A firm that hires out inspection equipment to power companies needs a robot that patrols open-air substations. Today a person walks the yard, reads gauges and switch positions, and looks for hot joints, often at night. The robot must drive its round alone, stop at marked places, and send back a close-up picture and a temperature picture of the same point, also in darkness and rain.

Units move to another yard every few months. Crews who hardly know them load them over ramps, bump them into kerbs and drive them over stones. A puncture must not end a patrol. A dead unit must be pushed away by hand. In the workshop, the camera equipment must come off without being opened, and the energy store must be changed without taking off the body.

| Need | Target or limit |
|---|---|
| Volume | 150 a year |
| Size, for any position of the cameras | 900 long, 600 wide, 1,150 mm high at most |
| Mass | 100 kg at most |
| Speed | 1 m/s at least |
| Ramps | climb, hold and stop on 12° |
| Stop from full speed | within 1 m, ramps included |
| Supply | 36 V; 250 W mean on patrol, for 5 h |
| View | all round; from 25° below level to 80° above |
| Return to a stored view | within 0.2° |
| Emergency stop button | 600 mm above ground at least |
| Weather | IP54, -20 to 45 °C |
| Magnetic strip and radio tags in the road | sensed from 50 mm at most |
| Charging docks, already in the yards | left of the lane; face 295 mm from its middle, top 245 mm high; three slots for flat contacts 12 x 1.5 mm, at heights of 199, 216 and 233 mm; 15 A |

The designer's answer:

**What the ramp asks**

1. **Load cases.** At the 100 kg limit, a 12° ramp pulls with 100 x 9.81 x sin 12° = 204 N, or 11.7 N m at each of two 230 mm wheels. The design comes to about 80 kg, which asks 9.4 N m. A patrol needs 250 W x 5 h = 1,250 Wh. A 36 V, 50 Ah lithium iron phosphate battery holds 1,800 Wh, so ageing has room.

2. **Two driven wheels in front, two casters behind.** Four driven wheels would have to scrub in every turn. On the spot, with a 410 mm wheelbase and nearly the same track, the wheels slide at about 45° to their heading. At 100 kg and friction of 0.7, that takes 0.7 x 981 / 2 x cos 45° x 0.115 m = 28 N m a side, more than the ramp asks. A middle axle with casters at both ends can hang its driven wheels over a dip.

3. **The battery sits far back.** Without front casters, hard braking can lift the tail. The battery is centred 208 mm behind the axle. I estimate the mass centre at 113 mm behind the axle and 294 mm high, still to be weighed. The casters then lift at 785 N x 113/294 x 0.115 m / 2 = 17 N m a wheel. The drivers limit braking and backing to 14 N m.

4. **The casters share a rocking beam.** It turns 4° each way on a 12 mm pin, which gives 110 x sin 4° = 7.7 mm at each caster's swivel. Within that range both driven wheels stay loaded on uneven ground.

5. **Wheel drive.** A 200 W motor gives 0.64 N m at 3,000 rpm. Through 30:1 that is about 17 N m after losses, at 1.2 m/s. The reducer is rated at 45 N m and the coupling at 25. Only 104 mm lies between each reducer's face and the robot's middle, and the motor alone is 135 long. So the reducers are right-angled and the motors lie forward. Each wheel carries about 294 N, which puts 294 x 46.5/20 = 684 N on the outer 6204 bearing, a tenth of its static rating. The 0.45 N m spring brakes hold 13.5 N m at the wheel.

6. **Foam-filled tyres** can't go flat, but they don't stretch over a rim either. So the rim's inner flange unscrews.

**A frame that takes the knocks**

7. **Folded tub and column, loose shell.** A 5 mm aluminium tub carries drives, casters and battery, and a welded column carries the cameras. The 4 mm ASA shell hangs on nine rubber mounts and carries only light things, such as covers, antennas and switches. A load-bearing shell would put every bump into the cameras' aim; a sheet-metal skin would keep its dents. An acetal skid on the nose meets kerbs of 55 to 100 mm first, the higher ones with its screw heads. At the foot of a 12° ramp it clears by 11 mm, and the guide sensor behind it by 10.

**Holding a stored view**

8. **A worm on pan and tilt.** A planetary gear would need a brake to hold the head. The worm's lead angle is atan(1.25/18.5) = 3.9°, so it holds itself as long as friction exceeds 0.07. Shaking can take greased bronze below that, so holding is to be tested on rough ground with the motors off. Tilt must lift a 7 kg head whose mass centre lies about 144 mm off the axis: 9.9 N m. The motor's 0.55 N m, through a 2:1 belt and 50 teeth, gives 0.55 x 100 x 0.35 = 19 N m at low speed; I rate it at 15. On level ground, pan has only inertia and wind to move. With all 7 kg at the head's 0.3 m sweep, reaching 60°/s in half a second takes 1.3 N m, against 10 rated. Backlash of 0.04 mm at 31.25 mm radius is 0.07°.

9. **Slip ring for pan, cable coil for tilt.** Pan turns without end, so 18 ways pass through a slip ring in the hollow spindle. Tilt covers only 110° between buffered stops. A loose coil of cable takes that, and saves a second slip ring.

10. **A closed head.** A finned extrusion is shut by two plates on tie rods. It holds a 30x zoom camera and a thermal camera side by side, with lamps, a heater and a wiper. The wiper's spring gives about 4 N at 9.5 mm from the hinge, so the rubber, 36 mm away, gets about 1 N.

**Meeting the dock**

11. **A plug that slides out.** Three 12 x 1.5 mm copper blades stand at the slots' heights. At rest their tips are 205 mm from the middle, behind a flap. A 200 N push rod moves them 120 mm to 325, which is 30 mm into the dock. Fixed contacts would stick out past the wheels and get bent.

**Rain, dust and the yard's field**

12. **Two levels of sealing.** Head and pan-tilt case have gaskets and shaft seals. The body is closed by sheet aprons under the shell, and a fan draws filtered air in. The frame is bonded to the battery's minus by its own 6 mm² lead. On rubber tyres the yard's field can still charge both, and shock whoever touches the robot, so a conductive rubber strap trails from the tub's floor, which stays uncoated under it. It is to be tested on dry asphalt, which hardly conducts.

13. **Boards and cables.** Power and control boards sit on a tray in the column, the third in the pan-tilt case. The drives have a 40 A fuse. The plug's leads roll in a bight held by a post.

14. **Stopping.** The button cuts pan, tilt, wiper and push rod at once and ramps the wheels down. A second later the contactor drops and the brakes fall.

**Making 150 a year**

- Shell, rear cover, turret cap: ASA sheet formed over a tool, then routed. This asks for leaning walls (3° on the shell) and rounded edges.
- Tub, column plates, tray, aprons: laser-cut 5052 sheet, folded or rolled where needed; 5 mm sheet is bent to a 6.5 mm inside radius.
- Pan-tilt case and covers: sand-cast A356, with stock on the machined faces.
- Rims, axle housings, the head's end plates, arms: turned or milled 6061.
- Axles and worms: C45. Worm wheels: phosphor bronze. Spindle and tilt shaft: stainless steel.
- Flap, sonar wedges, antenna bracket: printed ASA.
- Bought: motors, reducers, casters, tyres, bearings, seals, cameras, battery, sensors.

**Assembly**

1. Weld and coat tub, column and the stop button's post.
2. Fit conductive strap, axle units, gear motors, casters, plug, computer and post.
3. Build the pan-tilt unit, bolt it on the column, add the tray, and bolt the column to the tub.
4. Fit the wheels. Lower the shell: its 250 x 170 mm collar opening passes over the pan-tilt unit, and a 48 mm hole over the post.
5. Fit stop button, turret cap, head and covers.
6. Hang in the battery from below on four keyholes, and lock it with two more screws.

**Service**

The head comes off with four M6 screws and one plug. The battery leaves downward onto a lift table, with the shell in place.

**Check against the brief**

| Target | Verdict |
|---|---|
| Volume | processes suit 150 a year |
| Size | met: 784 long and 512 wide; 1,031 high with the head raised 44°; about 558 wide with it turned sideways and down |
| Mass | met: about 80 kg, to be weighed with the changes below |
| Speed | met: 1.2 m/s |
| 12° ramp | torque met: 9.4 N m asked, 17 driving, 13.5 braked; grip to be tested in the wet, as nose-up the driven wheels carry about 467 N and must pass on 163 N, a friction of 0.35 |
| Stop | 0.5 m on the level; 0.7 m down the ramp, at 1.0 m/s²; to be tested with the mass that the changes below add |
| Supply | 36 V met; 7.2 h at 250 W from a new, warm battery; the mean draw, and the hours left at -20 °C, are to be tested |
| View | met all round and down to -25°; +80° not yet shown; looking straight up, the head's back would pass only 6 mm over the turret and could crush a finger, so the upper stop stands at the 80° asked. That leaves 590 - 564 = 26 mm, still too little for a hand, so the tilt drive must also back off from whatever blocks it, as soon as its encoder lags; to be tested. To reach 80° surely, the stop must move up by its tolerance and the room to halt before it, which costs about 2 mm of that gap a degree |
| Stored view | 0.07° from backlash; the whole chain is to be tested |
| Stop button | met: 635 mm |
| IP54, temperature | to be tested; the battery mustn't be charged below 0 °C, so it needs a heater that warms it first |
| Strip, tags | distance met: sensors 40 and 35 mm above the road; reading tags on the move is to be tested |
| Dock | drawn to its sizes, but the plug's fin passes only 2 mm over the dock's top; how far tyre sag, wear and uneven ground lower fin and blades must be worked out, and the plug raised or given float to suit; then plugging, and heating at 15 A, are to be tested |
| Puncture | met: foam-filled tyres |
| Pushing by hand | **missed**: the brakes release only while a sprung switch is held, and only with 24 V brought to the service socket. A small pack must ride along; its place, and how it stays charged at -20 °C, are to be worked out, and pushing is then to be tested |
| Camera and battery removal | met, but the battery needs a pit or stand, and a lift table under it before its lock screws come out, or it can drop on someone; a catch must be added that keeps the tray from sliding off its keyholes |

With the upper tilt stop at 80°, the nuts on the head's back, 156 mm behind the tilt axis and 103 mm above it, still come down to 726 - 156 x sin 80° + 103 x cos 80° = 590 mm. A stop button on the roof would have to stay under that, short of the 600 mm asked. So it stands on a post at the left rear, 385 mm from the pan axis and outside the head's 0.3 m sweep. The post is screwed to the tub's rear deck, as people will pull on it, and foam closes the shell's hole round it.

Other weak spots: the sonars miss low things close ahead, and there is no bumper. Someone kneeling or fallen could be run into, so outdoor safety laser scanners must watch low down, ahead and behind, and see farther than the 1 m allowed for a stop. Within that metre a 12° ramp rises 213 mm, and a dock stands 295 - 512/2 = 39 mm beside the robot; either would halt it, so there it must slow down and the scanners watch a smaller field. Their room within the 900 mm length is to be worked out. A kerb over 100 mm meets the shell's nose, and one of 40 to 55 mm the guide sensor; a stone of 35 to 40 mm can strike the tag reader. Nose, sensor and reader need guards that pass such blows to the tub. A kerb or a push can still pitch the robot onto its skid. Ballast must go over the casters; how much, and what it costs in grip and stopping distance on ramps, has to be worked out. With 14 N m at each wheel, no more than 28 / 0.115 / (9.81 x sin 12° + 1.2² / 2) = 88 kg stops within 1 m down the ramp. If ballast and the other changes add over 8 kg, the drivers' limit must rise too. The beam's end stops need a trial on rough ground.

The model that follows doesn't have the brakes' pack, the battery's heater and catch, the moved tilt stop, the plug's new height or float, the guards, the scanners or the ballast yet. They and the open tests hold up its release.

design.py (build123d, millimetres) builds the pieces and their assembly, and ends with product, the parts list, where each made piece names the folder of its shop programs. Part 1 of 6:

FILE: design.py
"""Substation patrol robot: two driven wheels, two casters, a formed shell and a pan-tilt camera head.

The drive axle lies at x = 0, the nose points to -x and the robot's left side to -y.
"""
import math
from collections import defaultdict
from functools import cache

from build123d import *


# ---------------------------------------------------------------- axes
AXLE_Z = 115
PAN_X = 60
TILT_Z = 726
PAN_POSE = 2
TILT_POSE = 10
TILT_RANGE = (-30, 80)  # from level
WIPER_SWEEP = 170

PRESS = 0.02  # taken off a reamed or bored hole that grips
SEAT = 0.01  # the interference of a bearing's ring on its seat
EDGE_BREAK = 0.25  # on the cut edges of large sheets that a hand meets

# ---------------------------------------------------------------- shell
WALL = 4
DRAFT = 3
SILL_Z = 150
SKIRT_Z = 100
ROOF_Z = 497
FORM_Z = 80  # where the skin ends before it is trimmed
SHELL_HALF = 222  # at the sill
EDGE_R, TAIL_BLEND, FENDER_BLEND = 19, 8, 16
KNEE, BROW = (-260, 250), (-106, ROOF_Z)  # the front slope's ends (x, z)
LEDGE_FRONT, LEDGE_REAR = (228, 282), (465, 240)
BODY_SIDE = [(-284, FORM_Z, 0), (-279, 172, 60), (*KNEE, 110), (*BROW, 28), (217, ROOF_Z, 24), (*LEDGE_FRONT, 26), (*LEDGE_REAR, 22), (473, FORM_Z, 0)]  # x, z, radius
TAIL_HALF = 138  # at the sill's height
TAIL_FRONT, TAIL_REAR = (190, 477), (458, 324)
TAIL_SIDE = [(TAIL_FRONT[0], 200, 0), (*TAIL_FRONT, 0), (*TAIL_REAR, 22), (465, 200, 0)]
NOSE_SIDE = [(-293, FORM_Z, 0), (-288, 164, 10), (-222, 164, 14), (-214, FORM_Z, 0)]
NOSE_HALF, NOSE_R = 232, 8
SKIRT_END_X = -209
FENDER_END_Z, FENDER_END_X = 136, (138, 160)  # the fenders' ends hang below the sill, and rise to it between these
SILL_LINE = [(-FENDER_END_X[1], SILL_Z, 20), (-FENDER_END_X[0], FENDER_END_Z, 8), (FENDER_END_X[0], FENDER_END_Z, 8), (FENDER_END_X[1], SILL_Z, 20)]
FENDER_Y, FENDER_R, FENDER_FLARE = 256, 133, 34  # lip, its radius, and the cone's half angle
TURRET_L, TURRET_W, TURRET_R, TURRET_DRAFT = 312, 232, 100, 7
COLLAR_Z, RING_T, TURRET_Z = 532, 8, 564
COLLAR_HOLE = (250, 170, 60)  # length, width, radius; it passes over the pan-tilt unit
RING_SCREWS = [(PAN_X + x, y) for x in (-25, 25) for y in (-98, 98)]
CAP_SCREWS, CAP_POST = [(50, -90), (50, 90)], 20  # of each half of the turret's cap, and the posts under them
DOME_AT, DOME_SEAT_Z = (-82, -168), 512
WHIP_AT, WHIP_SEAT_Z = (345, -172), 275
STOP_AT, STOP_Z = (405, -170), 600  # the stop button's seat, on a post outside the head's sweep
STOP_POST, STOP_HOLE, STOP_SEAL, STOP_LEAD_Z = (38, 32), 48, (239, 20), 212  # outside and bore; the shell's hole round it; the foam's foot and height; where the lead enters
STOP_CAP, STOP_CAP_SCREW = (45, 30), 20  # outside and height; its screws' depth under the seat
STOP_FOOT, STOP_FOOT_SCREWS = (-44, 44, -22, 56), [(x, y) for x in (373, 437) for y in (-158, -122)]
ROD_AT, ROD_OUT, ROD_L = (-189, 262), 13, 172  # the rod antenna's foot on the right wall (x, z), its distance from the wall, its length
ROD_BRACKET, ROD_BRACKET_W, ROD_ROOM = [(-17, 0), (13, 0), (33, -24), (33, -47), (-17, -47)], 29, 25  # from the foot, forward and upward
ROD_LEAD_Z, ROD_LEAD_HOLE = 235, 9
GRILLE_AT, GRILLE_R, GRILLE_SLOTS, GRILLE_PITCH, GRILLE_W = (-78, 318), 40, 8, 9.6, 3
SHELL_SCREWS = [(-177, 165), (301, 165), (-34, 291), (167, 291), (40, 440), (94, 440)]  # x, z
WALL_SCREWS = {-1: SHELL_SCREWS, 1: SHELL_SCREWS[:3]}  # on the right the side hatch takes the place of three
SHELL_MOUNTS = {165: (40, 0), 291: (25, 3), 440: (20, 0)}  # at each height, the rubber mount's length and the washer under it
DOOR = [(-198, 186, 4), (-153, 186, 4), (-122, 232, 4), (-122, 274, 4), (-198, 274, 4)]
FLAP_HOOD, FLAP_HOOD_OVER, FLAP_HOOD_T = (7, 20), 4, 1.5  # its edges above the hinge, how far it passes the door's sides, its thickness
SEAM = 1
SIDE_HATCH, SIDE_HATCH_T = [(10, 345, 28), (146, 232, 28), (188, 232, 28), (188, 466, 28), (10, 466, 28)], 10  # in the right wall
SIDE_SCREWS, SIDE_PULLS = [(29, 447), (169, 447), (169, 251), (26, 353)], [(99, 418), (118, 338)]
SIDE_FRAME = (10, 22)  # its width behind the shell and behind the hatch
HATCH_SIDE = [(262, 500, 0), (262, 346, 8), (280, 322, 8), (392, 322, 8), (392, 500, 0)]  # the rear cover, from the side
HATCH_SCREW = (300, 337)
HATCH_GRIP = (292, 106, 367)  # the inner corner of the step in each of its shoulders
PULL_HOLE = (84, 28, 4)  # cut-out of a flush pull: length, width, radius
FRONT_COVER = (300, 226, 22)  # width, length down the slope, corner radius
FRONT_COVER_T = WALL
FRONT_SCREWS = [(u, v) for u in (-132, 132) for v in (-97, 97)]
SONARS = [(u, v) for u in (-108, 108) for v in (-72, 72)]
SLOPE_LEAN = math.degrees(math.atan((BROW[0] - KNEE[0]) / (BROW[1] - KNEE[1])))
SONAR_L, SONAR_SLOT, WEDGE_D, WEDGE_L = 32, 29, 30, 10.5  # a wedge on each side of the cover holds a sonar level
FRONT_PULL = (0, 30)
FILTER_D, FILTER_T, DUCT = 82, 12, (66, 56, 20)  # behind each grille; the fan's collar: side, bore, length
SWITCH_Y, SERVICE_X, RELEASE_X, MAIN_X = 172, 275, 330, 385  # on the right ledge
SWITCH_DEPTH, SERVICE_DEPTH = 44, 30  # behind the panel
PANEL_HOLE = 22.5

FRONT_FRAME, FRONT_OPENING, FRAME_T, FRAME_LUG = (326, 246, 30), (280, 206), 8, 7  # a lug stands this far round each screw
SEAL_STRIP, SEAL_GROOVE = (6, 4), (7, 2.7)  # width and depth of the foam and of its groove: the cover seats on the frame and squeezes it by a third
COVER_RIB_T, COVER_RIB_H = 6, 25  # on edge behind the front cover, from screw to screw
HATCH_STRIP = [(248, 306, 4), (404, 306, 4), (404, 326, 4), (368, 346, 4), (248, 346, 4)]
HATCH_SILL, STRIP_T = (190, 30, 4), 6
INSERT_HOLE = 5
FLAP_AXIS_Z, FLAP_AXIS_IN, FLAP_OPEN = 262, 6.5, 88  # height, depth behind the wall's outside, degrees
FLAP_MAGNET, MAGNET = (-141, -48), (4, 3)  # from the hinge; diameter and height
CAP_SEAM, CAP_TAPE_T = 1.5, 2  # between the halves of the turret's cap
UPSTAND_IN, UPSTAND_W, UPSTAND_H, RING_TAPE = 8.4, 5.6, 7, (4, 6)  # the ring's upstand inside the cap, and the foam round it: thickness, height
CAP_R, CAP_HOLE, NECK_SEAL_T, CAP_GAP = 20, 126, 15, 4  # the pan base overhangs the hole, this gap above the cap

# ---------------------------------------------------------------- frame
PLATE_T, PLATE_BEND = 5, 6.5
TUB_HALF, TUB_BOTTOM, TUB_TOP = 177, 55, 178
SHIM_T = 1  # the column's play over the tub and round the tray, on each side, is packed at the screws
COLUMN_HALF = TUB_HALF + SHIM_T
COLUMN_X, COLUMN_FOOT = (-124, 195), 142
TUB_FRONT, TUB_REAR, WALL_END, DECK_REAR = -205, 313, 447, 452
FLOOR_Z, DECK_Z = TUB_BOTTOM + PLATE_T, TUB_TOP + PLATE_T
TUB_PATH = [(side * (TUB_HALF - PLATE_T / 2), z) for side, z in ((-1, TUB_TOP), (-1, TUB_BOTTOM + PLATE_T / 2), (1, TUB_BOTTOM + PLATE_T / 2), (1, TUB_TOP))]
COLUMN_BOLTS, CLINCH_HOLE = [(-85, 160), (85, 160), (175, 160)], 8.7
BEAM_Z, BEAM_W, BEAM_H = 478, 120, 45
BEAM_PATH = [(PAN_X + side * (BEAM_W - PLATE_T) / 2, z) for side, z in ((-1, BEAM_Z - BEAM_H), (-1, BEAM_Z - PLATE_T / 2), (1, BEAM_Z - PLATE_T / 2), (1, BEAM_Z - BEAM_H))]
NECK_D, NECK_WALL, COLUMN_CAP_T, COLUMN_Z = 110, 5, 10, 567
BASE_BOLTS, BASE_PILOT, BASE_DOWEL = 76, 56, (45, 0)
VENT_D, VENT_SCREWS = 52, 50  # 60 mm fan: holes 50 square
TRAY_Z, TRAY_T, TRAY_BEND, TRAY_X = 266, 4, 5, (-105, 190)
TRAY_PATH = [(side * (TUB_HALF - TRAY_T / 2), z) for side, z in ((-1, TRAY_Z - 26), (-1, TRAY_Z - TRAY_T / 2), (1, TRAY_Z - TRAY_T / 2), (1, TRAY_Z - 26))]
TRAY_SCREWS = [(x, TRAY_Z - 19) for x in (-90, 45, 175)]
TRAY_HOLE_AT, TRAY_HOLE, BEAM_HOLE = (35, 0), 60, 42
BATTERY, BATTERY_X = (190, 320, 175), 208
FLOOR_END = 60  # behind it the battery comes in from below, with room for its plug
BAR, BAR_Y = (22, 25), 174  # welded under each wall beside the battery: width and height, and its middle
WALL_FOOT = TUB_BOTTOM + BAR[1]
DRAINS, BOND_AT = [(-185, -120), (-185, 120)], (48, 78)
GROUND_W, GROUND_T, GROUND_Y = 25, 3, -100  # the conductive strap; it ends ahead of the battery tray, which comes down behind it
GROUND_PATH = [(-102, TUB_BOTTOM - GROUND_T / 2), (-50, TUB_BOTTOM - GROUND_T / 2), (-5, GROUND_T / 2), (25, GROUND_T / 2)]
GROUND_SCREWS = [(-92, GROUND_Y), (-70, GROUND_Y)]
BATTERY_TRAY_T, KEYHOLE = 5, 12  # the eye of a keyhole, and as far as the tray slides
BATTERY_BOLTS, BATTERY_LOCK = (95, 280), 188  # the screws in keyholes, and those in round holes that keep the tray from sliding
TUB_NUTS = COLUMN_BOLTS + SHELL_SCREWS[:2]
STRAP_T, STRAP_W, STRAP_HALF, STRAP_FOOT, PAD_T = 3, 70, 97.5, 27, 10
STRAP_TOP = TUB_BOTTOM + BATTERY[2] + 0.7 * PAD_T + STRAP_T / 2  # the pad under it is squeezed by 30 %
STRAP_SIDE = [(STRAP_HALF, STRAP_TOP), (STRAP_HALF, TUB_BOTTOM + STRAP_T / 2), (STRAP_HALF + STRAP_FOOT, TUB_BOTTOM + STRAP_T / 2)]
STRAP_PATH = [(BATTERY_X + way * x, z) for way in (-1, 1) for x, z in STRAP_SIDE[::way]]
STRAP_SCREWS = [(BATTERY_X + way * (STRAP_HALF + 18), y) for way in (-1, 1) for y in (-22, 22)]
APRON_T, APRON_X, APRON_HALF = 2, (-268, 459), 211.5  # the aprons close the body between tub and shell, and arch over the tyres
ARCH_R, ARCH_LEAN, ARCH_Y, ARCH_WING = 130, 55, 244, (113.5, 139)
COLUMN_SLOT = (COLUMN_X[0] - 2, COLUMN_X[1] + 2, TUB_HALF, COLUMN_HALF + PLATE_T + 1)  # in each apron; it is sealed round the column
APRON_Z = TUB_TOP - APRON_T / 2
ARCH_PEAK = AXLE_Z + (ARCH_R + APRON_T / 2) / math.cos(math.radians(ARCH_LEAN))
ARCH_FOOT = (ARCH_PEAK - APRON_Z) / math.tan(math.radians(ARCH_LEAN))
APRON_PATH, APRON_BENDS = [(APRON_X[0] - 10, APRON_Z), (-ARCH_FOOT, APRON_Z), (0, ARCH_PEAK), (ARCH_FOOT, APRON_Z), (APRON_X[1] + 10, APRON_Z)], (16, ARCH_R, 16)
SKID, SKID_R, SKID_SCREWS = (140, 36, 20), 10, [(-50, 22), (50, 22)]  # width, height, depth; it meets a ramp of 15 degrees, the guide sensor one of 17
GUIDE = (44, 400, 15)
GUIDE_AT, GUIDE_SCREWS, GUIDE_CABLE = (-128, 0), [(-128, -135), (-128, 135)], (-128, 105)
READER_AT, READER_SCREWS = (-10, 0), [(-10, -30), (-10, 30)]
COMPUTER_AT, COMPUTER_FEET = (397, 0), (76, 200)
DRIVERS_AT, DRIVER_EARS = [(-48, -68), (-48, 68)], 98
BRIDGE_AT, BRIDGE_EARS = (35, -112), 98
CONTACTOR_AT, CONTACTOR_EARS = (130, 0), 60
FUSE_AT, FUSE_EARS = (35, 112), 70
RELAY_AT, RELAY_EARS = (-52, 0), 90
BOARD_T, BOARD_RISE = 1.6, 8
POWER_BOARD, POWER_BOARD_AT = (110, 100), (130, 100)
CONTROL_BOARD, CONTROL_BOARD_AT = (110, 110), (130, -100)
BOARD_EDGE = 5  # from a mounting hole to the board's edges
POWER_SOCKETS = {"supply": (28, 42), "computer": (34, -42), "control": (14, -42), "bridge": (-4, -42), "head": (-21, -42), "motors": (-38, -42)}
CONTROL_SOCKETS = dict(zip(("right driver", "contactor", "power", "stop", "left driver", "tags", "fan", "computer", "guide", "plug motor", "dock switches", "plug home",
                            "sonar 1", "sonar 2", "sonar 3", "sonar 4"), ((x, y) for y in (48, 36, -36, -48) for x in (-33, -11, 11, 33)))) | {"battery": (-44, 25)}

# ---------------------------------------------------------------- drive wheels; z runs outward along the axle from the robot's middle
TYRE_D, TYRE_W, TRACK = 230, 60, 440
RIM_D, RIM_SEAT, RIM_BARREL, RIM_FACE = 155, 140, 131, 249
FLANGE_T, FLANGE_BORE, FLANGE_SCREWS = 6, 124, (132, 8)  # the inner flange comes off for the tyre
BEAD_W, BEAD_SQUEEZE = 50, 5  # the flanges clamp the tyre's beads by a tenth, and so carry the torque
BEAD_Z = [(TRACK + way * (BEAD_W - BEAD_SQUEEZE)) / 2 for way in (-1, 1)]
DISC_Z = (226, 233)
RIM_WINDOWS, WINDOW_START, WHEEL_BOLTS, WHEEL_BOLT_START = 7, 92, 60, 28
REDUCER_Z, MOTOR_Z, MOTOR_X = 104, 46, -53  # the reducer's face, the motor's axis and its face
SERVO_SQUARE, SERVO_PILOT, SERVO_BOLTS, SERVO_SHAFT = 60, 50, 70, 14  # 60 mm servo flange
REDUCER_RATIO, REDUCER_SHAFT = 30, 16
HOUSING_BOLTS, HOUSING_NOSE = 78, 60
AXLE_D, AXLE_SEAT, AXLE_GAP = 20, 166.5, 6  # two 6204 bearings
HUB_Z = AXLE_SEAT + 2 * 14 + AXLE_GAP
AXLE_KEY_Z, COUPLING_KEY_Z = 215, 152.5
COUPLING_Z, COUPLING_D, COUPLING_L, SPIDER_T, CLAMP_SCREW_R, CLAMP_HOLE = 135.5, 40, 54, 12, 14.5, 8.5
SPOT_FACE_D, SPOT_FACE_Y = 12, 34  # at the mouth of the clamp hole, and its height over the axle

# ---------------------------------------------------------------- casters
CASTER_X, CASTER_Y, CASTER_D, CASTER_H, CASTER_TRAIL = 410, 110, 100, 128, 32  # the wheels swivel 14 clear of the tub
CASTER_HOLES = (80, 60)
ROCKER_Z, ROCKER_BEAM, ROCKER_T, ROCKER_TRAVEL = 159, (-65, 50, -165, 165), 15, 4
ROCKER_BLOCK, FORK_CHEEK = (40, 52), 13
FORK_INNER = ROCKER_BLOCK[0] / 2 + 1.2
FORK_SCREWS = (2 * FORK_INNER + FORK_CHEEK, 20)
BUFFERS = [(CASTER_X, -134), (CASTER_X, 134)]

# ---------------------------------------------------------------- charging plug
PLUG_X, PLUG_Z, PLUG_STROKE = -173, 215, 120
RAIL_Y, RAIL_L, RAIL_H, CARRIAGE_Y = -122, 160, 13, -62
RAIL_SCREWS = [(0, RAIL_Y + 25 * (k - 2.5)) for k in range(6)]
CARRIER_W, FIN_R, CARRIER_Y = 36, 2, (-162, -138, -38)  # front face, joint, rear face
BLADE_T, BLADE_W, BLADE_Z, BLADE_TAB, BLADE_HOLE = 1.5, 12, (199, 216, 233), 12, 7.5
RIB_H = 8  # a rib under each blade bears it, and parts it from the next pole
BLADE_PATH = [(-43, 0), (-BLADE_T / 2, 0), (-BLADE_T / 2, BLADE_TAB)]
LUG_RISE, LUG_L, LUG_T, WAVE_T = 7, 13, 0.8, 0.5  # of the leads' angled ring terminals, and the wave washers
CARRIER_SCREWS, DOCK_SWITCHES, HOME_SWITCH = [(-12, 205), (12, 205)], [(-12, 239), (12, 239)], (10, 230.5)
POST_T, POST_W, POST_Y, TIE_Z, TIE_BUNDLE = 2, 30, -116, 306, 14  # the post that holds the plug's leads
POST_PATH = [(40, DECK_Z + POST_T / 2), (21, DECK_Z + POST_T / 2), (21, TIE_Z - 8)]
POST_SCREWS, TIE_SCREW_Z = [(32, POST_Y - 8), (32, POST_Y + 8)], TIE_Z - TIE_BUNDLE / 2 - 11
RAM_PIN_Y, LUG_PIN_Y, CLAMP_Y, CLAMP_SCREWS, ROD_TUBE, MOUNT_FOOT = -46, 180, -14, 40, 22, 7.5

# ---------------------------------------------------------------- pan-tilt unit; x along the tilt axis, the front at -y
BASE_D, BASE_Z = 134, 585
CASE_HALF, CASE_DEPTH, CASE_BOTTOM, CASE_TOP = 80, 50, 610, 790
CAST_STOCK, CAST_DRAFT = 2, 1.2
COVER_SCREWS = [(x, z) for x in (-69, 69) for z in (622, 776)]
COVER_Y = CASE_DEPTH + 0.85  # its 1 mm gasket is squeezed by 15 %
COVER_ROWS = [(0, 160, -115, 61.5, 12), (3, 159.8, -114.9, 61.3, 12), (7, 159.6, -114.7, 53.8, 12), (26, 122, -105, 22, 16)]  # height, width, bottom, top, radius
COVER_ROOM, FIELD_H = [(0, 149, -109, 52, 7), (5, 148.6, -108.8, 48, 7), (21.5, 117, -101, 21, 12)], 3
SPINDLE_D, SPINDLE_BORE, SPINDLE_Z, SPINDLE_SCREWS = 40, 23, (580, 677), 37
PAN_SEAT, PAN_GAP = 616.5, 3  # two 6008 bearings
HUB_D, HUB_FLANGE, HUB_SCREWS = 76, 98, 88
MODULE, TEETH, WORM_D, WHEEL_W, BACKLASH = 1.25, 50, 18.5, 10, 0.04
LEAD = math.pi * MODULE
LEAD_ANGLE = math.degrees(math.atan(MODULE / WORM_D))
WHEEL_D, WHEEL_OUTSIDE, THROAT_R = MODULE * TEETH, 67, WORM_D / 2 - MODULE
WORM_REACH, END_RELIEF = 40.6, 0.25  # the gaps run this much deeper at the wheel's faces, to let the grease in
WORM_L, WORM_ROOT_GAP, WORM_SEAT = 26, 0.83, 21.99  # seat of a 608 bearing
WORM_FLAT, WORM_FLAT_Z = 3.5, -51  # the flat for the pulley's set screw: its distance from the axis, and where it begins
BRACKET_HALF, BRACKET_W, BRACKET_FOOT, BRACKET_TOP, CHEEK_T = 38, 28, 41, 18, 9
BRACKET_SCREWS, BRACKET_HOLE = [(2.5, -32.5), (2.5, 32.5)], 5.8  # oversize, to set the backlash
PLATE_SCREWS = [(x, y) for x in (-8.5, 8.5) for y in (-13.5, 13.5)]  # round the bearing that takes the worm's thrust
PAN_WHEEL_Z, PAN_KEY_Z, TILT_WHEEL_X = 661, 657, 32
SMALL_PULLEY, LARGE_PULLEY, BELT_PITCH, BELT_SPAN = 20, 40, 2, 48.6  # a 158 mm belt
STEPPER_SQUARE, STEPPER_HOLES, STEPPER_PILOT, MOTOR_PLATE_T = 56.4, 47.14, 38.1, 4  # NEMA 23
TILT_SEAT, CARTRIDGE_D, CARTRIDGE_SCREWS = 63, 68, 77  # two 6004 bearings
TILT_SHAFT_X = (-97, 105)
TRACK_D, ARM_BORE, END_PLAY = 19, 18, 0.2  # the shaft steps down from each bearing to its seal's track, and again to the arm
WHEEL_KEY_X, ARM_KEY_X = 45, 95
TILT_MIDDLE, STOP_R, STOP_D, STOP_GROOVE = sum(TILT_RANGE) / 2, 27.5, 12, 13.2  # a buffered pin on each side runs in a groove of the arm
NOTCH_X, NOTCH_FLOOR, NOTCH_TURN = (-62, -43), -1.5, 120  # where the head's cable enters the tilt shaft, and how far round from the keys
HEAD_CABLE, CABLE_BORE, CABLE_BUSH_L = 5, 8, 18  # a rubber bush grips it in the bore
COIL_X, COIL_Y, COIL_Z, COIL_R = -49, (-31, 20), (-44, 20), 23  # its slack coil round the shaft: first turn's plane, reach about the axis, bend radius
CLIP_AT = (27, -9)  # the screw of the clip that holds the coil's still end to the left cartridge, about the axis
PAN_SENSOR_X, TILT_SENSOR_Z, SENSOR_PITCH = -54.5, 664, 1  # M8 x 1 barrel sensors
CEILING_Z, HEAD_BOARD, HEAD_BOARD_X, HEAD_BOARD_DROP = 780, (68, 80), -22, 20
HEAD_SOCKETS = {"pan home": (-19, -36), "tilt home": (-8, -36), "tilt motor": (10, -36), "pan motor": (6, 36), "slip ring": (30, 17), "head": (-30, 12)}

# ---------------------------------------------------------------- head; about the tilt axis, looking along -y
ARM_X, ARM_T, ARM_TOP, ARM_SCREW_Y = 85, 20, 86, 30
ARM_SIDE = [(ARM_TOP, -50), (ARM_TOP, 50), (52, 50, 30), (-104, 24, 22), (-104, -24, 22), (52, -50, 30)]
ARM_COVER, ARM_COVER_T, ARM_COVER_GAP, ARM_BOSS = [(79, -43, 6), (79, 43, 6), (52, 43, 23), (-97, 18, 15), (-97, -18, 15), (52, -43, 23)], 1.5, 0.4, 30
ARM_COVER_SCREWS = [(72, -37), (72, 37), (-44, -20), (-44, 20), (-90, 0)]
ARM_POCKETS, ARM_WEB = [(22, 34, 60, 37), (-82, 14, -50, 19)], 4  # under the cover: each end, with its half width
CRADLE_T = 6
HEAD_W, HEAD_BOTTOM, HEAD_TOP, HEAD_R, HEAD_WALL = 200, ARM_TOP + CRADLE_T, 203, 12, 3.5
HEAD_Y = (-162, 140)
FACE_T, BACK_T, SPIGOT, GASKET_GAP = 12, 6, 6, 0.85
FACE_Y = HEAD_Y[0] - GASKET_GAP - FACE_T
FINS, FIN_PITCH, FIN_W, FIN_H = 13, 12, 3, 6.5
TIE_RODS = [(-88, 103), (88, 103), (-40, 193), (40, 193)]
TIE_ROD_L = 317
WIPER_Z, PANE_R, PANE_HUB, PANE_DROP, PANE_T = 107, 85, 23, 4, 3
EYES, EYE_D = [(-78, 181), (78, 181)], 33
ZOOM_AT, THERMAL_AT, GERMANIUM_D, SEALANT_W = (-42, 143), (42, 143), 44, 1
PORTS = {ZOOM_AT: 50, THERMAL_AT: 38}  # in the web that bears pane and germanium
CRADLE_SCREWS = [(x, y) for x in (-56, 56) for y in (-88, 88)]
SLED_T, SLED_Z = 6, HEAD_BOTTOM + HEAD_WALL
SLED_SCREWS = [(x, y) for x in (-24, 24) for y in (-138, 88)]
WIPER_SCREWS, WIPER_SCREW_SEAT = [(-8.5, 0), (8.5, 0)], 3  # of its motor, and how deep their bonded seals lie
WIPER_HUB_Z, WIPER_W, WIPER_PIN_Z = (3, 12), 10, 8.5  # from the pane; the arm lies along -x
WIPER_HINGE_X, WIPER_PIVOT_X, WIPER_TAIL_X, WIPER_LIFT, BLADE_ROCK = -17, -53, -4, 5, (-11, 2.4)
WIPER_T, WIPER_WEB_Z, WIPER_EYE, RUBBER_L, RUBBER_H = 1, 14, 2.1, 54, 4.5
WIPER_PATH = [(side * (WIPER_W + 0.4 + WIPER_T) / 2, z) for side, z in ((-1, 5.5), (-1, WIPER_WEB_Z), (1, WIPER_WEB_Z), (1, 5.5))]
SPRING_X, SPRING_D, SPRING_WIRE, SPRING_COILS, SPRING_FREE, SPRING_L = -7.5, 4.5, 0.5, 6, 10, 7.5  # 4 N under the arm's tail, 1 N on the rubber
SPRING_Z = WIPER_WEB_Z - WIPER_T / 2 - SPRING_L
SLED_UNITS = {"Zoom camera": (ZOOM_AT[0], -108, 0, 60), "Thermal camera": (THERMAL_AT[0], -118, 0, 30), "Wiper driver": (4, -52, 30, 0),
              "Video server": (0, -10, 70, 0), "Head heater": (0, 60, 40, 0)}  # x, y, screw spacing in x and y
HEAD_SOCKET_AT, SOCKET_HOLE, SOCKET_TAIL = (105, 116), 16.5, 19  # M12 socket (IEC 61076-2-101) in the left wall, behind the pod
HEAD_PLUG_AXIS, HEAD_PLUG_ARM = 21.5, 29  # of its angled plug, from the wall
HOOD_T, HOOD_Y, HOOD_GAP = 1.5, (-212, 150), 3.5
HOOD_X = HEAD_W / 2 + HOOD_GAP + HOOD_T / 2
HOOD_PATH, HOOD_BENDS = [(-HOOD_X, 99), (-HOOD_X, 205.5), (0, 225.7), (HOOD_X, 205.5), (HOOD_X, 99)], (14, 400, 14)
HOOD_SCREWS = [(-110, 175), (100, 175)]
POD_D, POD_Z, POD_Y, POD_L = 70, 135, -106, 122
POD_FLAT, POD_BRACKET_T = 33.5, 5
POD_X = HEAD_W / 2 + POD_BRACKET_T + POD_FLAT
BEZEL_T, BEZEL_BORE, BEZEL_SCREWS, LAMP_D, LAMP_L = 5, 44, 63, 55.8, 45
POD_SCREW_Y, POD_CABLE_Y = (-46, -2), -20
POD_RIB_T, POD_RIB_W, POD_RIB_R, POD_RIB_SEAT = 10, 20, 4, 5  # along each pod's outer side; the screws' heads are sunk in it

# ---------------------------------------------------------------- modelling helpers
UP = (Align.CENTER, Align.CENTER, Align.MIN)
DOWN = (Align.CENTER, Align.CENTER, Align.MAX)
PITCH = {2: 0.4, 2.5: 0.45, 3: 0.5, 4: 0.7, 5: 0.8, 6: 1, 8: 1.25, 10: 1.5, 12: 1.5}
CLEAR = {2: 2.4, 2.5: 2.9, 3: 3.4, 4: 4.5, 5: 5.5, 6: 6.6, 8: 9}
DRILL_POINT = 140


def tan(degrees):
    return math.tan(math.radians(degrees))


def cos(degrees):
    return math.cos(math.radians(degrees))


def sin(degrees):
    return math.sin(math.radians(degrees))


def circle_of(d, count, start=45):
    """Points on a bolt circle."""
    return [(d / 2 * cos(start + 360 * k / count), d / 2 * sin(start + 360 * k / count)) for k in range(count)]


def corners(a, b):
    return [(x, y) for x in (-a / 2, a / 2) for y in (-b / 2, b / 2)]


def outline(points, inset=0):
    """A face through corners (x, y) or (x, y, radius), drawn in by inset all round."""
    with BuildSketch(mode=Mode.PRIVATE) as sketch:
        flat = [p[:2] for p in points]
        clockwise = sum(a[0] * b[1] - b[0] * a[1] for a, b in zip(flat, flat[1:] + flat[:1])) < 0
        Polygon(*(flat[::-1] if clockwise else flat), align=None)
        for x, y, *radius in points:
            if radius and radius[0]:
                fillet(sketch.vertices().sort_by_distance((x, y, 0))[0], radius[0])
        if inset:
            offset(amount=-inset, kind=Kind.INTERSECTION)
    return sketch.sketch


def turned(profile):
    """A solid of revolution about z through (diameter, z) or (diameter, z, radius)."""
    with BuildPart(mode=Mode.PRIVATE) as part:
        with BuildSketch(Plane.XZ):
            add(outline([(d / 2, *rest) for d, *rest in profile]))
        revolve(axis=Axis.Z)
    return part.part


def block(x0, x1, y0, y1, z0, z1, radius=0):
    """A box between faces, its upright edges rounded."""
    with BuildPart(mode=Mode.PRIVATE) as part:
        with BuildSketch(Plane.XY.offset(z0)):
            add(outline([(x0, y0, radius), (x1, y0, radius), (x1, y1, radius), (x0, y1, radius)]))
        extrude(amount=z1 - z0)
    return part.part


def folded(path, thickness, radius):
    """The section of a bent sheet along its middle line; radius is the inside one, for all bends or for each."""
    points = [Vector(*p) for p in path]
    normals = [(b - a).normalized().rotate(Axis.Z, 90) for a, b in zip(points, points[1:])]
    radii = radius if isinstance(radius, tuple) else (radius,) * len(path)
    sides = []
    for side in (1, -1):
        line = [(*tuple(points[0] + normals[0] * side * thickness / 2)[:2], 0)]
        for p, a, b, r in zip(points[1:], normals, normals[1:], radii):
            corner = p + (a + b) * (side * thickness / 2 / (1 + a.dot(b)))
            line.append((corner.X, corner.Y, r if a.cross(b).Z * side > 0 else r + thickness))
        line.append((*tuple(points[-1] + normals[-1] * side * thickness / 2)[:2], 0))
        sides += line[::side]
    return outline(sides)


def facing(at, way, x=None):
    """A place at a point, its z pointing along way."""
    return Location(Plane(origin=at, z_dir=way, x_dir=x))


def level(points, z, way=1):
    """Places on a level face that looks up (1) or down (-1)."""
    return [facing((x, y, z), (0, 0, way)) for x, y in points]


def sideways(points, y):
    """Places (x, z) on an upright face at y, looking away from y = 0."""
    return [facing((x, y, z), (0, math.copysign(1, y), 0), (1, 0, 0)) for x, z in points]


def endways(points, x):
    """Places (y, z) on an upright face at x, looking away from x = 0."""
    return [facing((x, y, z), (math.copysign(1, x), 0, 0), (0, 1, 0)) for y, z in points]


def around(at, points):
    return [(at[0] + x, at[1] + y) for x, y in points]


def drill(seats, d, depth):
    """Flat-ended or through holes, sunk from each seat against its z."""
    with Locations(*seats):
        Cylinder(d / 2, depth, align=DOWN, mode=Mode.SUBTRACT)


def tap(seats, d, depth):
    """Blind threads, each over a core hole three pitches deeper."""
    core = round(d - PITCH[d], 1)
    floor = -depth - 3 * PITCH[d]
    hole = turned([(0, 0), (d, 0), (d, -depth), (core, -depth), (core, floor), (0, floor - core / 2 / tan(DRILL_POINT / 2))])
    with Locations(*seats):
        add(hole, mode=Mode.SUBTRACT)


def countersink(seats, d, depth):
    """Clearance holes with the seat of an ISO 10642 head."""
    head = 2.24 * d + 0.1
    hole = turned([(0, 0), (head, 0), (CLEAR[d], (CLEAR[d] - head) / 2), (CLEAR[d], -depth), (0, -depth)])
    with Locations(*seats):
        add(hole, mode=Mode.SUBTRACT)


def break_edges(sheet):
    """Chamfers the square edges of a cut sheet."""
    normals = defaultdict(list)
    for face in sheet.faces():
        for edge in face.edges():
            normals[edge].append(face.normal_at(edge @ 0.5))
    chamfer([edge for edge, sides in normals.items() if sides[0].get_angle(sides[-1]) > 60], EDGE_BREAK)


def centre_hole(z, depth):
    add(turned([(0, z), (2 * depth * tan(30), z), (0, z - depth)]), mode=Mode.SUBTRACT)


def keyseat(seat, width, length, depth):
    """A round-ended seat for a parallel key, along the seat's x."""
    with BuildPart(mode=Mode.PRIVATE) as cutter:
        with BuildSketch(Plane(seat)):
            SlotOverall(length, width)
        extrude(amount=-depth)
    with Locations(Location()):
        add(cutter.part, mode=Mode.SUBTRACT)


def side_y(z, half=SHELL_HALF):
    """Half the shell's width at a height."""
    return half - (z - SILL_Z) * tan(DRAFT)


def side_plane(side, half=SHELL_HALF):
    """The outside of a leaning side wall; local x is the robot's x on the left side, local y runs up the wall."""
    return Plane(origin=(0, side * half, SILL_Z), x_dir=(-side, 0, 0), z_dir=(0, side * cos(DRAFT), sin(DRAFT)))


def on_wall(side, x, z, half=SHELL_HALF):
    """A place on the outside of a side wall, its z pointing out."""
    return Location(side_plane(side, half)) * Pos(-side * x, (z - SILL_Z) / cos(DRAFT))


def on_ledge(x, y):
    fall = (LEDGE_FRONT[1] - LEDGE_REAR[1]) / (LEDGE_REAR[0] - LEDGE_FRONT[0])
    return facing((x, y, LEDGE_FRONT[1] - fall * (x - LEDGE_FRONT[0])), (fall, 0, 1), (0, 1, 0))


SLOPE = Plane(origin=((KNEE[0] + BROW[0]) / 2, 0, (KNEE[1] + BROW[1]) / 2), x_dir=(0, -1, 0), z_dir=(KNEE[1] - BROW[1], 0, BROW[0] - KNEE[0]))  # the front slope's middle
RIGHT_WALL = Location(side_plane(1))
STOP_SEAT = Pos(*STOP_AT, STOP_Z)
PANEL_SEATS = {"service": on_ledge(SERVICE_X, SWITCH_Y), "release": on_ledge(RELEASE_X, SWITCH_Y), "main": on_ledge(MAIN_X, SWITCH_Y)}


def up_right_wall(points):
    """Places (x, z) or corners (x, z, radius), in the plane of the right wall."""
    return [(-x, (z - SILL_Z) / cos(DRAFT), *radius) for x, z, *radius in points]


# ---------------------------------------------------------------- shell, covers and turret
def leaning_body(profile, half, radius, inset):
    """A side profile between two leaning walls, its side edges rounded."""
    low = min(p[1] for p in profile)
    with BuildPart(mode=Mode.PRIVATE) as part:
        with BuildSketch(Plane.XZ):
            add(outline(profile, inset))
        extrude(amount=half + 20, both=True)
        for side in (-1, 1):
            split(bisect_by=side_plane(side, half).offset(-inset), keep=Keep.BOTTOM)
        walls = [f for f in part.faces() if abs(f.normal_at().Y) > 0.9]
        fillet([e for f in walls for e in f.edges() if e.center().Z > low + inset + 1], radius - inset)
    return part.part


def oval(grow):
    """The turret's outline, grown all round."""
    with BuildSketch(mode=Mode.PRIVATE) as sketch:
        RectangleRounded(TURRET_L + 2 * grow, TURRET_W + 2 * grow, TURRET_R + grow)
    return sketch.sketch


def drafted(face, top, depth, angle, radius):
    """A boss whose top is the face, growing downward by its draft, with a rounded top edge."""
    with BuildPart(mode=Mode.PRIVATE) as part:
        with BuildSketch(Plane.XY.offset(top - depth)):
            add(face)
            offset(amount=depth * tan(angle))
        extrude(amount=depth, taper=angle)
        fillet(part.edges().group_by(Axis.Z)[-1], radius)
    return part.part


def drawn_in(inset, angle):
    """How far the top corner of a drafted boss moves inward when its skin is inset."""
    return inset / cos(angle) - inset * tan(angle)


def fender(inset):
    """The left fender's flare: a cone about the axle, run out downward with draft."""
    root_y, tip_y = SHELL_HALF - 22, FENDER_Y + 14
    radius = FENDER_R + (FENDER_Y - root_y) * tan(FENDER_FLARE) - inset / cos(FENDER_FLARE)
    lean, drop = 8, AXLE_Z - FORM_Z + 60
    foot = radius / cos(lean) + drop * tan(lean)
    with BuildPart(mode=Mode.PRIVATE) as part:
        with BuildSketch(Plane((0, -root_y, AXLE_Z), (1, 0, 0), (0, -1, 0))):
            with BuildLine():
                arc = ThreePointArc((radius * cos(lean), radius * sin(lean)), (0, radius), (-radius * cos(lean), radius * sin(lean)))
                Polyline(arc @ 1, (-foot, -drop), (foot, -drop), arc @ 0)
            make_face()
        extrude(amount=tip_y - root_y, taper=FENDER_FLARE)
        split(bisect_by=side_plane(-1, tip_y - 3).offset(-inset), keep=Keep.BOTTOM)
    return part.part


@cache
def tail(inset):
    return leaning_body(TAIL_SIDE, TAIL_HALF, EDGE_R, inset)


@cache
def skin(inset):
    """The solid within the shell's outside (inset 0) or its inside (inset WALL)."""
    body, flare = leaning_body(BODY_SIDE, SHELL_HALF, EDGE_R, inset), fender(inset)
    collar = Pos(PAN_X, 0) * drafted(oval(-drawn_in(inset, TURRET_DRAFT)), COLLAR_Z - inset, 100 - inset, TURRET_DRAFT, 7.5 - inset)
    dome_seat, whip_seat = (Pos(*at) * drafted(Face(Wire.make_circle(d / 2 - drawn_in(inset, 8))), top - inset, depth - inset, 8, r - inset)
                                       for at, top, d, depth, r in ((DOME_AT, DOME_SEAT_Z, 52, 42, 7.5), (WHIP_AT, WHIP_SEAT_Z, 30, 29, 7.5)))
    features = [(tail(inset), TAIL_BLEND), (collar, 8), (dome_seat, 4), (whip_seat, 4), (flare, FENDER_BLEND), (flare.mirror(Plane.XZ), FENDER_BLEND),
                (leaning_body(NOSE_SIDE, NOSE_HALF, NOSE_R, inset), 4)]
    with BuildPart(mode=Mode.PRIVATE) as part:
        add(body)
        for k, (feature, blend) in enumerate(features):
            skins, zone = (feature.shell(), part.part.shell()), feature.bounding_box()
            add(feature)
            split(bisect_by=Plane.XY.offset(FORM_Z + WALL + 1 + k), keep=Keep.TOP)
            near = [e for e in part.edges() if e.center().Z > SKIRT_Z and all(a - 1 < p < b + 1 for a, p, b in zip(zone.min, e @ 0.4, zone.max))]
            fillet([e for e in near if all(s.distance_to(e @ 0.4) < 0.001 for s in skins)], blend + inset)
        split(bisect_by=Plane.XY.offset(SKIRT_Z - 2 - inset), keep=Keep.TOP)
    return part.part


def hatch_zone(inset):
    with BuildPart(mode=Mode.PRIVATE) as part:
        with BuildSketch(Plane.XZ):
            add(outline(HATCH_SIDE, inset))
        extrude(amount=TAIL_HALF + 10, both=True)
    return part.part


def under_sill():
    return outline([(SKIRT_END_X, 0), (SKIRT_END_X, SILL_Z), *SILL_LINE, (600, SILL_Z), (600, 0)])


def grille():
    """The slots of one grille, in x and z."""
    with BuildSketch(mode=Mode.PRIVATE) as sketch:
        for k in range(GRILLE_SLOTS):
            rise = (k - (GRILLE_SLOTS - 1) / 2) * GRILLE_PITCH
            with Locations((GRILLE_AT[0], GRILLE_AT[1] + rise)):
                SlotOverall(min(72, round(2 * math.sqrt(GRILLE_R**2 - rise**2))), GRILLE_W)
    return sketch.sketch


@cache
def make_shell():
    with BuildPart() as shell:
        add(skin(0))
        add(skin(WALL), mode=Mode.SUBTRACT)
        add(block(-400, 600, -FENDER_Y, FENDER_Y, SKIRT_Z, 600), mode=Mode.INTERSECT)
        with BuildSketch(Plane.XZ):
            add(under_sill())
        extrude(amount=FENDER_Y + 1, both=True, mode=Mode.SUBTRACT)
        add(hatch_zone(0), mode=Mode.SUBTRACT)
        with BuildSketch(SLOPE):
            RectangleRounded(*FRONT_COVER)
        extrude(amount=2 * WALL, both=True, mode=Mode.SUBTRACT)
        with BuildSketch(Plane.XY.offset(COLLAR_Z)):
            with Locations((PAN_X, 0)):
                RectangleRounded(*COLLAR_HOLE)
        extrude(amount=-2 * WALL, mode=Mode.SUBTRACT)
        with BuildSketch(Plane.XZ):
            add(grille())
        extrude(amount=FENDER_Y, both=True, mode=Mode.SUBTRACT)
        with BuildSketch(Plane.XZ):  # the charging plug's door
            add(outline(DOOR))
        extrude(amount=FENDER_Y, mode=Mode.SUBTRACT)
        with BuildSketch(Plane.XZ):
            add(outline(SIDE_HATCH))
        extrude(amount=-FENDER_Y, mode=Mode.SUBTRACT)
        drill([facing((x, side * (side_y(z) + 2), z), (0, side, 0)) for side, points in WALL_SCREWS.items() for x, z in points], CLEAR[6], 2 * WALL)
        drill([on_wall(1, ROD_AT[0], ROD_LEAD_Z) * Pos(Z=1)], ROD_LEAD_HOLE, 2 * WALL)
        drill(level(RING_SCREWS, COLLAR_Z), CLEAR[4], 2 * WALL)
        drill(level([DOME_AT], DOME_SEAT_Z) + level([WHIP_AT], WHIP_SEAT_Z), 8.5, 2 * WALL)
        drill(level([STOP_AT], sum(STOP_SEAL)), STOP_HOLE, STOP_SEAL[1])
        drill([seat * Pos(Z=1) for seat in PANEL_SEATS.values()], PANEL_HOLE, 2 * WALL)
    return shell.part


def make_front_cover():
    with BuildPart() as cover:
        with BuildSketch():
            RectangleRounded(FRONT_COVER[0] - 2 * SEAM, FRONT_COVER[1] - 2 * SEAM, FRONT_COVER[2] - SEAM)
            with Locations(FRONT_PULL):
                RectangleRounded(*PULL_HOLE, mode=Mode.SUBTRACT)
            with Locations(around((0, FRONT_COVER_T / 2 * tan(SLOPE_LEAN)), SONARS)):
                SlotOverall(SONAR_SLOT, PANEL_HOLE, rotation=90, mode=Mode.SUBTRACT)
        extrude(amount=-FRONT_COVER_T)
        drill(level(FRONT_SCREWS, 0), CLEAR[4], FRONT_COVER_T)
    return cover.part


def make_sonar_wedge():
    """Its square face lies on z = 0."""
    with BuildPart() as wedge:
        add(ring(PANEL_HOLE, WEDGE_D, -2 * WEDGE_L, 0))
        split(bisect_by=Plane(Pos(Z=-WEDGE_L) * Rot(X=-SLOPE_LEAN)), keep=Keep.TOP)
    return wedge.part


def front_edge():
    width, length, radius = FRONT_COVER
    return [(u * width / 2, v * length / 2, radius) for u, v in ((-1, -1), (1, -1), (1, 1), (-1, 1))]


def seal_band(edge, width):
    """A band along the middle of the seal's groove, inside the edge of an opening in the shell."""
    middle = SEAM + SEAL_GROOVE[0] / 2
    with BuildSketch(mode=Mode.PRIVATE) as band:
        add(outline(edge, middle - width / 2))
        add(outline(edge, middle + width / 2), mode=Mode.SUBTRACT)
    return band.sketch


def between_lugs():
    return [2 * (at - FRAME_LUG) for at in FRONT_SCREWS[-1]]


def make_front_frame():
    with BuildPart() as frame:
        with BuildSketch():
            RectangleRounded(*FRONT_FRAME)
        extrude(amount=-FRAME_T)
        with BuildSketch() as opening:
            Rectangle(FRONT_OPENING[0], between_lugs()[1])
            Rectangle(between_lugs()[0], FRONT_OPENING[1])
            fillet(opening.vertices(), 3.5)
        extrude(amount=-FRAME_T, mode=Mode.SUBTRACT)
        extrude(seal_band(front_edge(), SEAL_GROOVE[0]), -SEAL_GROOVE[1], mode=Mode.SUBTRACT)
        drill(level(FRONT_SCREWS, 0), INSERT_HOLE, FRAME_T)
    return frame.part


def make_front_gasket():
    with BuildPart() as gasket:
        extrude(seal_band(front_edge(), SEAL_STRIP[0]), SEAL_STRIP[1])
    return gasket.part


def cover_rib(room):
    """Its edge at y = 0 is bonded to the cover."""
    half = room / 2 - 2 * SEAM
    with BuildPart() as rib:
        with BuildSketch():
            add(outline([(-half, 0), (half, 0), (half - COVER_RIB_H, COVER_RIB_H, 10), (COVER_RIB_H - half, COVER_RIB_H, 10)]))
        extrude(amount=COVER_RIB_T)
    return rib.part


def make_long_rib():
    return cover_rib(between_lugs()[0])


def make_short_rib():
    return cover_rib(between_lugs()[1])


def make_side_hatch():
    """Thick in the frame's opening, so that four screws close its seal."""
    edge = up_right_wall(SIDE_HATCH)
    with BuildPart() as hatch:
        extrude(outline(edge, SEAM), -WALL)
        extrude(outline(edge, SIDE_FRAME[1] + SEAM), -SIDE_HATCH_T)
        with BuildSketch():
            with Locations(up_right_wall(SIDE_PULLS)):
                RectangleRounded(*PULL_HOLE)
        extrude(amount=-SIDE_HATCH_T, mode=Mode.SUBTRACT)
        drill(level(up_right_wall(SIDE_SCREWS), 0), CLEAR[4], WALL)
    return hatch.part


def make_side_frame():
    edge = up_right_wall(SIDE_HATCH)
    with BuildPart() as frame:
        with BuildSketch():
            add(outline(edge, -SIDE_FRAME[0]))
            add(outline(edge, SIDE_FRAME[1]), mode=Mode.SUBTRACT)
        extrude(amount=-FRAME_T)
        extrude(seal_band(edge, SEAL_GROOVE[0]), -SEAL_GROOVE[1], mode=Mode.SUBTRACT)
        drill(level(up_right_wall(SIDE_SCREWS), 0), INSERT_HOLE, FRAME_T)
    return frame.part


def make_side_gasket():
    with BuildPart() as gasket:
        extrude(seal_band(up_right_wall(SIDE_HATCH), SEAL_STRIP[0]), SEAL_STRIP[1])
    return gasket.part


def make_antenna_bracket():
    """On the right wall, z outward; it is open below for the antenna's nut."""
    with BuildPart() as bracket:
        extrude(outline(ROD_BRACKET), ROD_BRACKET_W)
        fillet(bracket.edges().group_by(Axis.Z)[-1].filter_by(Axis.X, reverse=True), 2)
        add(block(-ROD_ROOM / 2, ROD_ROOM / 2, ROD_BRACKET[-1][1], -WALL, 0, ROD_ROOM), mode=Mode.SUBTRACT)
        drill([facing((0, 0, ROD_OUT), (0, 1, 0))], 8.5, WALL)
    return bracket.part

@cache
def stepped_tail(inset):
    """The tail with a step for the fingers in each shoulder."""
    x, y, z = HATCH_GRIP
    with BuildPart(mode=Mode.PRIVATE) as step:
        with BuildSketch(Plane.XY.offset(z - inset)):
            add(outline([(x, y, 6), (x + 200, y, 6), (x + 200, y + 80, 6), (x, y + 80, 6)], -drawn_in(inset, 5)))
        extrude(amount=100, taper=-5)
        fillet(step.edges().group_by(Axis.Z)[0], 3 + inset)
    with BuildPart(mode=Mode.PRIVATE) as part:
        add(tail(inset))
        for cutter in (step.part, step.part.mirror(Plane.XZ)):
            add(cutter, mode=Mode.SUBTRACT)
            fillet([e for e in part.edges() if all(s.shell().distance_to(e @ 0.4) < 0.001 for s in (cutter, tail(inset)))], 5 - inset)
    return part.part


def make_rear_cover():
    with BuildPart() as cover:
        add(stepped_tail(0))
        add(stepped_tail(WALL), mode=Mode.SUBTRACT)
        add(hatch_zone(SEAM), mode=Mode.INTERSECT)
        drill([on_wall(side, *HATCH_SCREW, TAIL_HALF) for side in (-1, 1)], CLEAR[4], 2 * WALL)
    return cover.part


def make_seam_tape():
    """Foam 1.5 thick on the rear cover's edge; the 1 mm seam squeezes it by a third."""
    with BuildPart() as tape:
        add(tail(0.5))
        add([tail(WALL), hatch_zone(SEAM)], mode=Mode.SUBTRACT)
        add(hatch_zone(SEAM - 1.5), mode=Mode.INTERSECT)
    return tape.part


def make_pull_tape():
    """Bonds and seals the flush pull."""
    length, width, radius = PULL_HOLE
    with BuildPart() as tape:
        with BuildSketch():
            RectangleRounded(length + 6, width + 6, radius + 3)
            RectangleRounded(length, width, radius, mode=Mode.SUBTRACT)
        extrude(amount=1)
    return tape.part


def make_hatch_strip():
    """Bonded inside the tail, it backs the rear cover's side; its origin is the screw."""
    with BuildPart() as strip:
        with BuildSketch():
            add(outline([(x - HATCH_SCREW[0], z - HATCH_SCREW[1], r) for x, z, r in HATCH_STRIP]))
        extrude(amount=STRIP_T / 2, both=True)
        drill(level([(0, 0)], STRIP_T / 2), INSERT_HOLE, STRIP_T)
    return strip.part


def make_hatch_sill():
    with BuildPart() as sill:
        with BuildSketch():
            RectangleRounded(*HATCH_SILL)
        extrude(amount=-STRIP_T)
    return sill.part


def cap_posts():
    return [(way * x, y) for way in (-1, 1) for x, y in CAP_SCREWS]


def make_turret_ring():
    with BuildPart() as ring:
        with BuildSketch():
            add(oval(0.5))
            RectangleRounded(*COLLAR_HOLE, mode=Mode.SUBTRACT)
        extrude(amount=RING_T)
        with BuildSketch(Plane.XY.offset(RING_T)):  # the cap laps over this upstand
            add(oval(-UPSTAND_IN))
            add(oval(-UPSTAND_IN - UPSTAND_W), mode=Mode.SUBTRACT)
        extrude(amount=UPSTAND_H)
        drill(level(around((-PAN_X, 0), RING_SCREWS) + cap_posts(), RING_T), INSERT_HOLE, RING_T)
    return ring.part


def make_ring_tape():
    """Foam round the upstand; the cap's wall squeezes it sideways by a quarter, so it needs no screws near it."""
    thickness, height = RING_TAPE
    with BuildPart() as tape:
        with BuildSketch(Plane.XY.offset(RING_T)):
            add(oval(thickness - UPSTAND_IN))
            add(oval(-UPSTAND_IN), mode=Mode.SUBTRACT)
        extrude(amount=height)
    return tape.part


def cap_skin(inset, depth):
    height = TURRET_Z - COLLAR_Z - RING_T
    return drafted(oval(-1 - height * tan(TURRET_DRAFT) - drawn_in(inset, TURRET_DRAFT)), height - inset, height - inset + depth, TURRET_DRAFT, CAP_R - inset)


def make_turret_cap():
    """One of its two halves, which close round the column under the pan base."""
    with BuildPart() as cap:
        add(cap_skin(0, 0))
        add(cap_skin(WALL, 5), mode=Mode.SUBTRACT)
        Cylinder(CAP_HOLE / 2, 100, mode=Mode.SUBTRACT)
        split(bisect_by=Plane.YZ.offset(CAP_SEAM / 2), keep=Keep.TOP)
        drill(level(CAP_SCREWS, CAP_POST + WALL), CLEAR[4], WALL)
    return cap.part


def make_cap_tape():
    """Foam on one cut edge of each half; the seam squeezes it by a quarter."""
    with BuildPart() as tape:
        add(cap_skin(0, 0))
        add(cap_skin(WALL, 5), mode=Mode.SUBTRACT)
        add(block(CAP_SEAM / 2 - CAP_TAPE_T, CAP_SEAM / 2, CAP_HOLE / 2, TURRET_W, 0, 100), mode=Mode.INTERSECT)
    return tape.part


def make_neck_seal():
    """Foam 12 wide round the column; the turret's cap squeezes it by a third."""
    return make_spacer(NECK_D + 0.1, NECK_D + 24, NECK_SEAL_T)


def make_fan_duct():
    """Foam between the column and the filter mat, so that the fan draws from outside and keeps the body under pressure."""
    side, bore, length = DUCT
    with BuildPart() as duct:
        add(block(-side / 2, side / 2, -side / 2, side / 2, 0, length))
        drill(level([(0, 0)], length), bore, length)
        drill(level(corners(side, side), length), (side - VENT_SCREWS) * math.sqrt(2) + 8.4, length)  # clear of the fan's screws
    return duct.part


def door_outline(inset):
    """The plug's door in the leaning wall, about the flap's hinge."""
    return outline([(x, (z - FLAP_AXIS_Z) / cos(DRAFT), r) for x, z, r in DOOR], inset)


def make_flap():
    x0, x1 = DOOR[0][0], DOOR[2][0]
    with BuildPart() as flap:
        with BuildSketch():
            add(door_outline(1.2))
            with Locations((PLUG_X, 19.5)):  # room for the top edge to swing in
                Rectangle(200, 20, mode=Mode.SUBTRACT)
        extrude(amount=-WALL)
        with BuildSketch(Plane.YZ.offset(x0 + 1.2)):  # knuckle
            add(outline([(-4, -WALL), (4, -WALL), (4, -FLAP_AXIS_IN - 4, 3), (-4, -FLAP_AXIS_IN - 4, 3)]))
            with Locations((0, -FLAP_AXIS_IN)):
                Circle(1.7, mode=Mode.SUBTRACT)
                Polygon((-1.2, -1.2), (0, -2.4), (1.2, -1.2), align=None, mode=Mode.SUBTRACT)  # a pointed roof prints without support
        extrude(amount=x1 - x0 - 2.4)
        drill(level([FLAP_MAGNET], -WALL, -1), MAGNET[0] + 0.2, MAGNET[1])
    return flap.part


def make_flap_hood():
    """A rubber lip on the wall that laps over the flap's top edge; the edge swings inward, away from it."""
    with BuildPart() as hood:
        add(block(DOOR[0][0] - FLAP_HOOD_OVER, DOOR[2][0] + FLAP_HOOD_OVER, *FLAP_HOOD, 0, FLAP_HOOD_T, 2))
    return hood.part


def make_flap_frame():
    x0, x1, sill, (u, v) = DOOR[0][0], DOOR[2][0], DOOR[0][1] - FLAP_AXIS_Z, FLAP_MAGNET
    with BuildPart() as frame:
        with BuildSketch(Plane.XY.offset(-WALL)):
            add(outline([(x0 - 7, sill - 5, 3), (u, sill - 5, 3), (x1 + 7, v, 3), (x1 + 7, 24, 3), (x0 - 7, 24, 3)]))
            add(outline([(x0 + 5, sill + 5), (u - 7, sill + 5), (u - 7, v + 7, 4), (u + 5, v + 7), (x1 - 5, v + 20), (x1 - 5, -6), (x1 - 0.8, -6), (x1 - 0.8, 15),
                         (x0 + 0.8, 15), (x0 + 0.8, -6), (x0 + 5, -6)]), mode=Mode.SUBTRACT)  # below its hinge the flap shuts on the frame all round
        extrude(amount=-5)
        for x in (x0 - 7, x1 - 0.8):  # ears
            add(block(x, x + 7.8, -6, 6, -FLAP_AXIS_IN - 4.5, -WALL))
        drill([facing((x1 + 7, 0, -FLAP_AXIS_IN), (1, 0, 0))], 3.1, x1 - x0 + 14)
        drill(level([FLAP_MAGNET], -WALL), MAGNET[0] + 0.2, MAGNET[1])
    return frame.part


# ---------------------------------------------------------------- frame
def make_tub(brushed=True):
    with BuildPart() as tub:
        with BuildSketch(Plane.YZ.offset(TUB_FRONT)):
            add(folded(TUB_PATH, PLATE_T, PLATE_BEND))
        extrude(amount=WALL_END - TUB_FRONT)
        with BuildSketch(Plane.XZ):  # the battery's opening; behind it the casters swing under the walls' tails
            add(outline([(FLOOR_END, 0), (DECK_REAR, 0), (DECK_REAR, SILL_Z), (TUB_REAR, SILL_Z, 12), (TUB_REAR, WALL_FOOT), (FLOOR_END, WALL_FOOT)]))
        extrude(amount=TUB_HALF + 1, both=True, mode=Mode.SUBTRACT)
        if brushed:
            break_edges(tub)
        for y in (-TUB_HALF, TUB_HALF):
            drill(sideways([(0, AXLE_Z)], y), HOUSING_NOSE + 0.4, PLATE_T)
            drill(sideways(around((0, AXLE_Z), circle_of(HOUSING_BOLTS, 4)), y), CLEAR[8], PLATE_T)
            drill(sideways(TUB_NUTS, y), CLINCH_HOLE, PLATE_T)
        drill(level(GUIDE_SCREWS + READER_SCREWS, FLOOR_Z), CLEAR[5], PLATE_T)
        drill(level([GUIDE_CABLE, READER_AT], FLOOR_Z), 14, PLATE_T)
        drill(level(DRAINS, FLOOR_Z), 8, PLATE_T)
        drill(level([BOND_AT], FLOOR_Z), 5, PLATE_T)
        drill(level(GROUND_SCREWS, FLOOR_Z), CLINCH_HOLE, PLATE_T)
    return tub.part


def make_tray_bar():
    with BuildPart() as bar:
        add(block(FLOOR_END, TUB_REAR - PLATE_T, -BAR[0] / 2, BAR[0] / 2, 0, BAR[1]))
        tap(level([(x, 0) for x in (*BATTERY_BOLTS, BATTERY_LOCK)], 0, -1), 6, 18)
    return bar.part


def battery_bolts():
    return [(x, y) for x in BATTERY_BOLTS for y in (-BAR_Y, BAR_Y)]


def battery_locks():
    return [(BATTERY_LOCK, y) for y in (-BAR_Y, BAR_Y)]


def make_battery_tray():
    """The battery is strapped to it on the bench. With the robot on a stand, it is lifted over four slackened screws, slid back to hang on them, and locked by two more."""
    half, tail = BAR_Y + BAR[0] / 2, STRAP_W / 2 + 5
    with BuildPart() as tray:
        with BuildSketch():
            right = [(FLOOR_END - 12, half, 6), (TUB_REAR, half, 3), (TUB_REAR, tail, 4), (STRAP_PATH[-1][0], tail, 4)]
            add(outline(right + [(x, -y, r) for x, y, r in right[::-1]]))
            with Locations(around((KEYHOLE / 2, 0), battery_bolts())):
                SlotCenterToCenter(KEYHOLE, CLEAR[6], mode=Mode.SUBTRACT)
            with Locations(around((KEYHOLE, 0), battery_bolts())):
                Circle(KEYHOLE / 2, mode=Mode.SUBTRACT)
        extrude(amount=-BATTERY_TRAY_T)
        break_edges(tray)
        drill(level(STRAP_SCREWS, 0), 5, BATTERY_TRAY_T)
        drill(level(battery_locks(), 0), CLEAR[6], BATTERY_TRAY_T)
    return tray.part
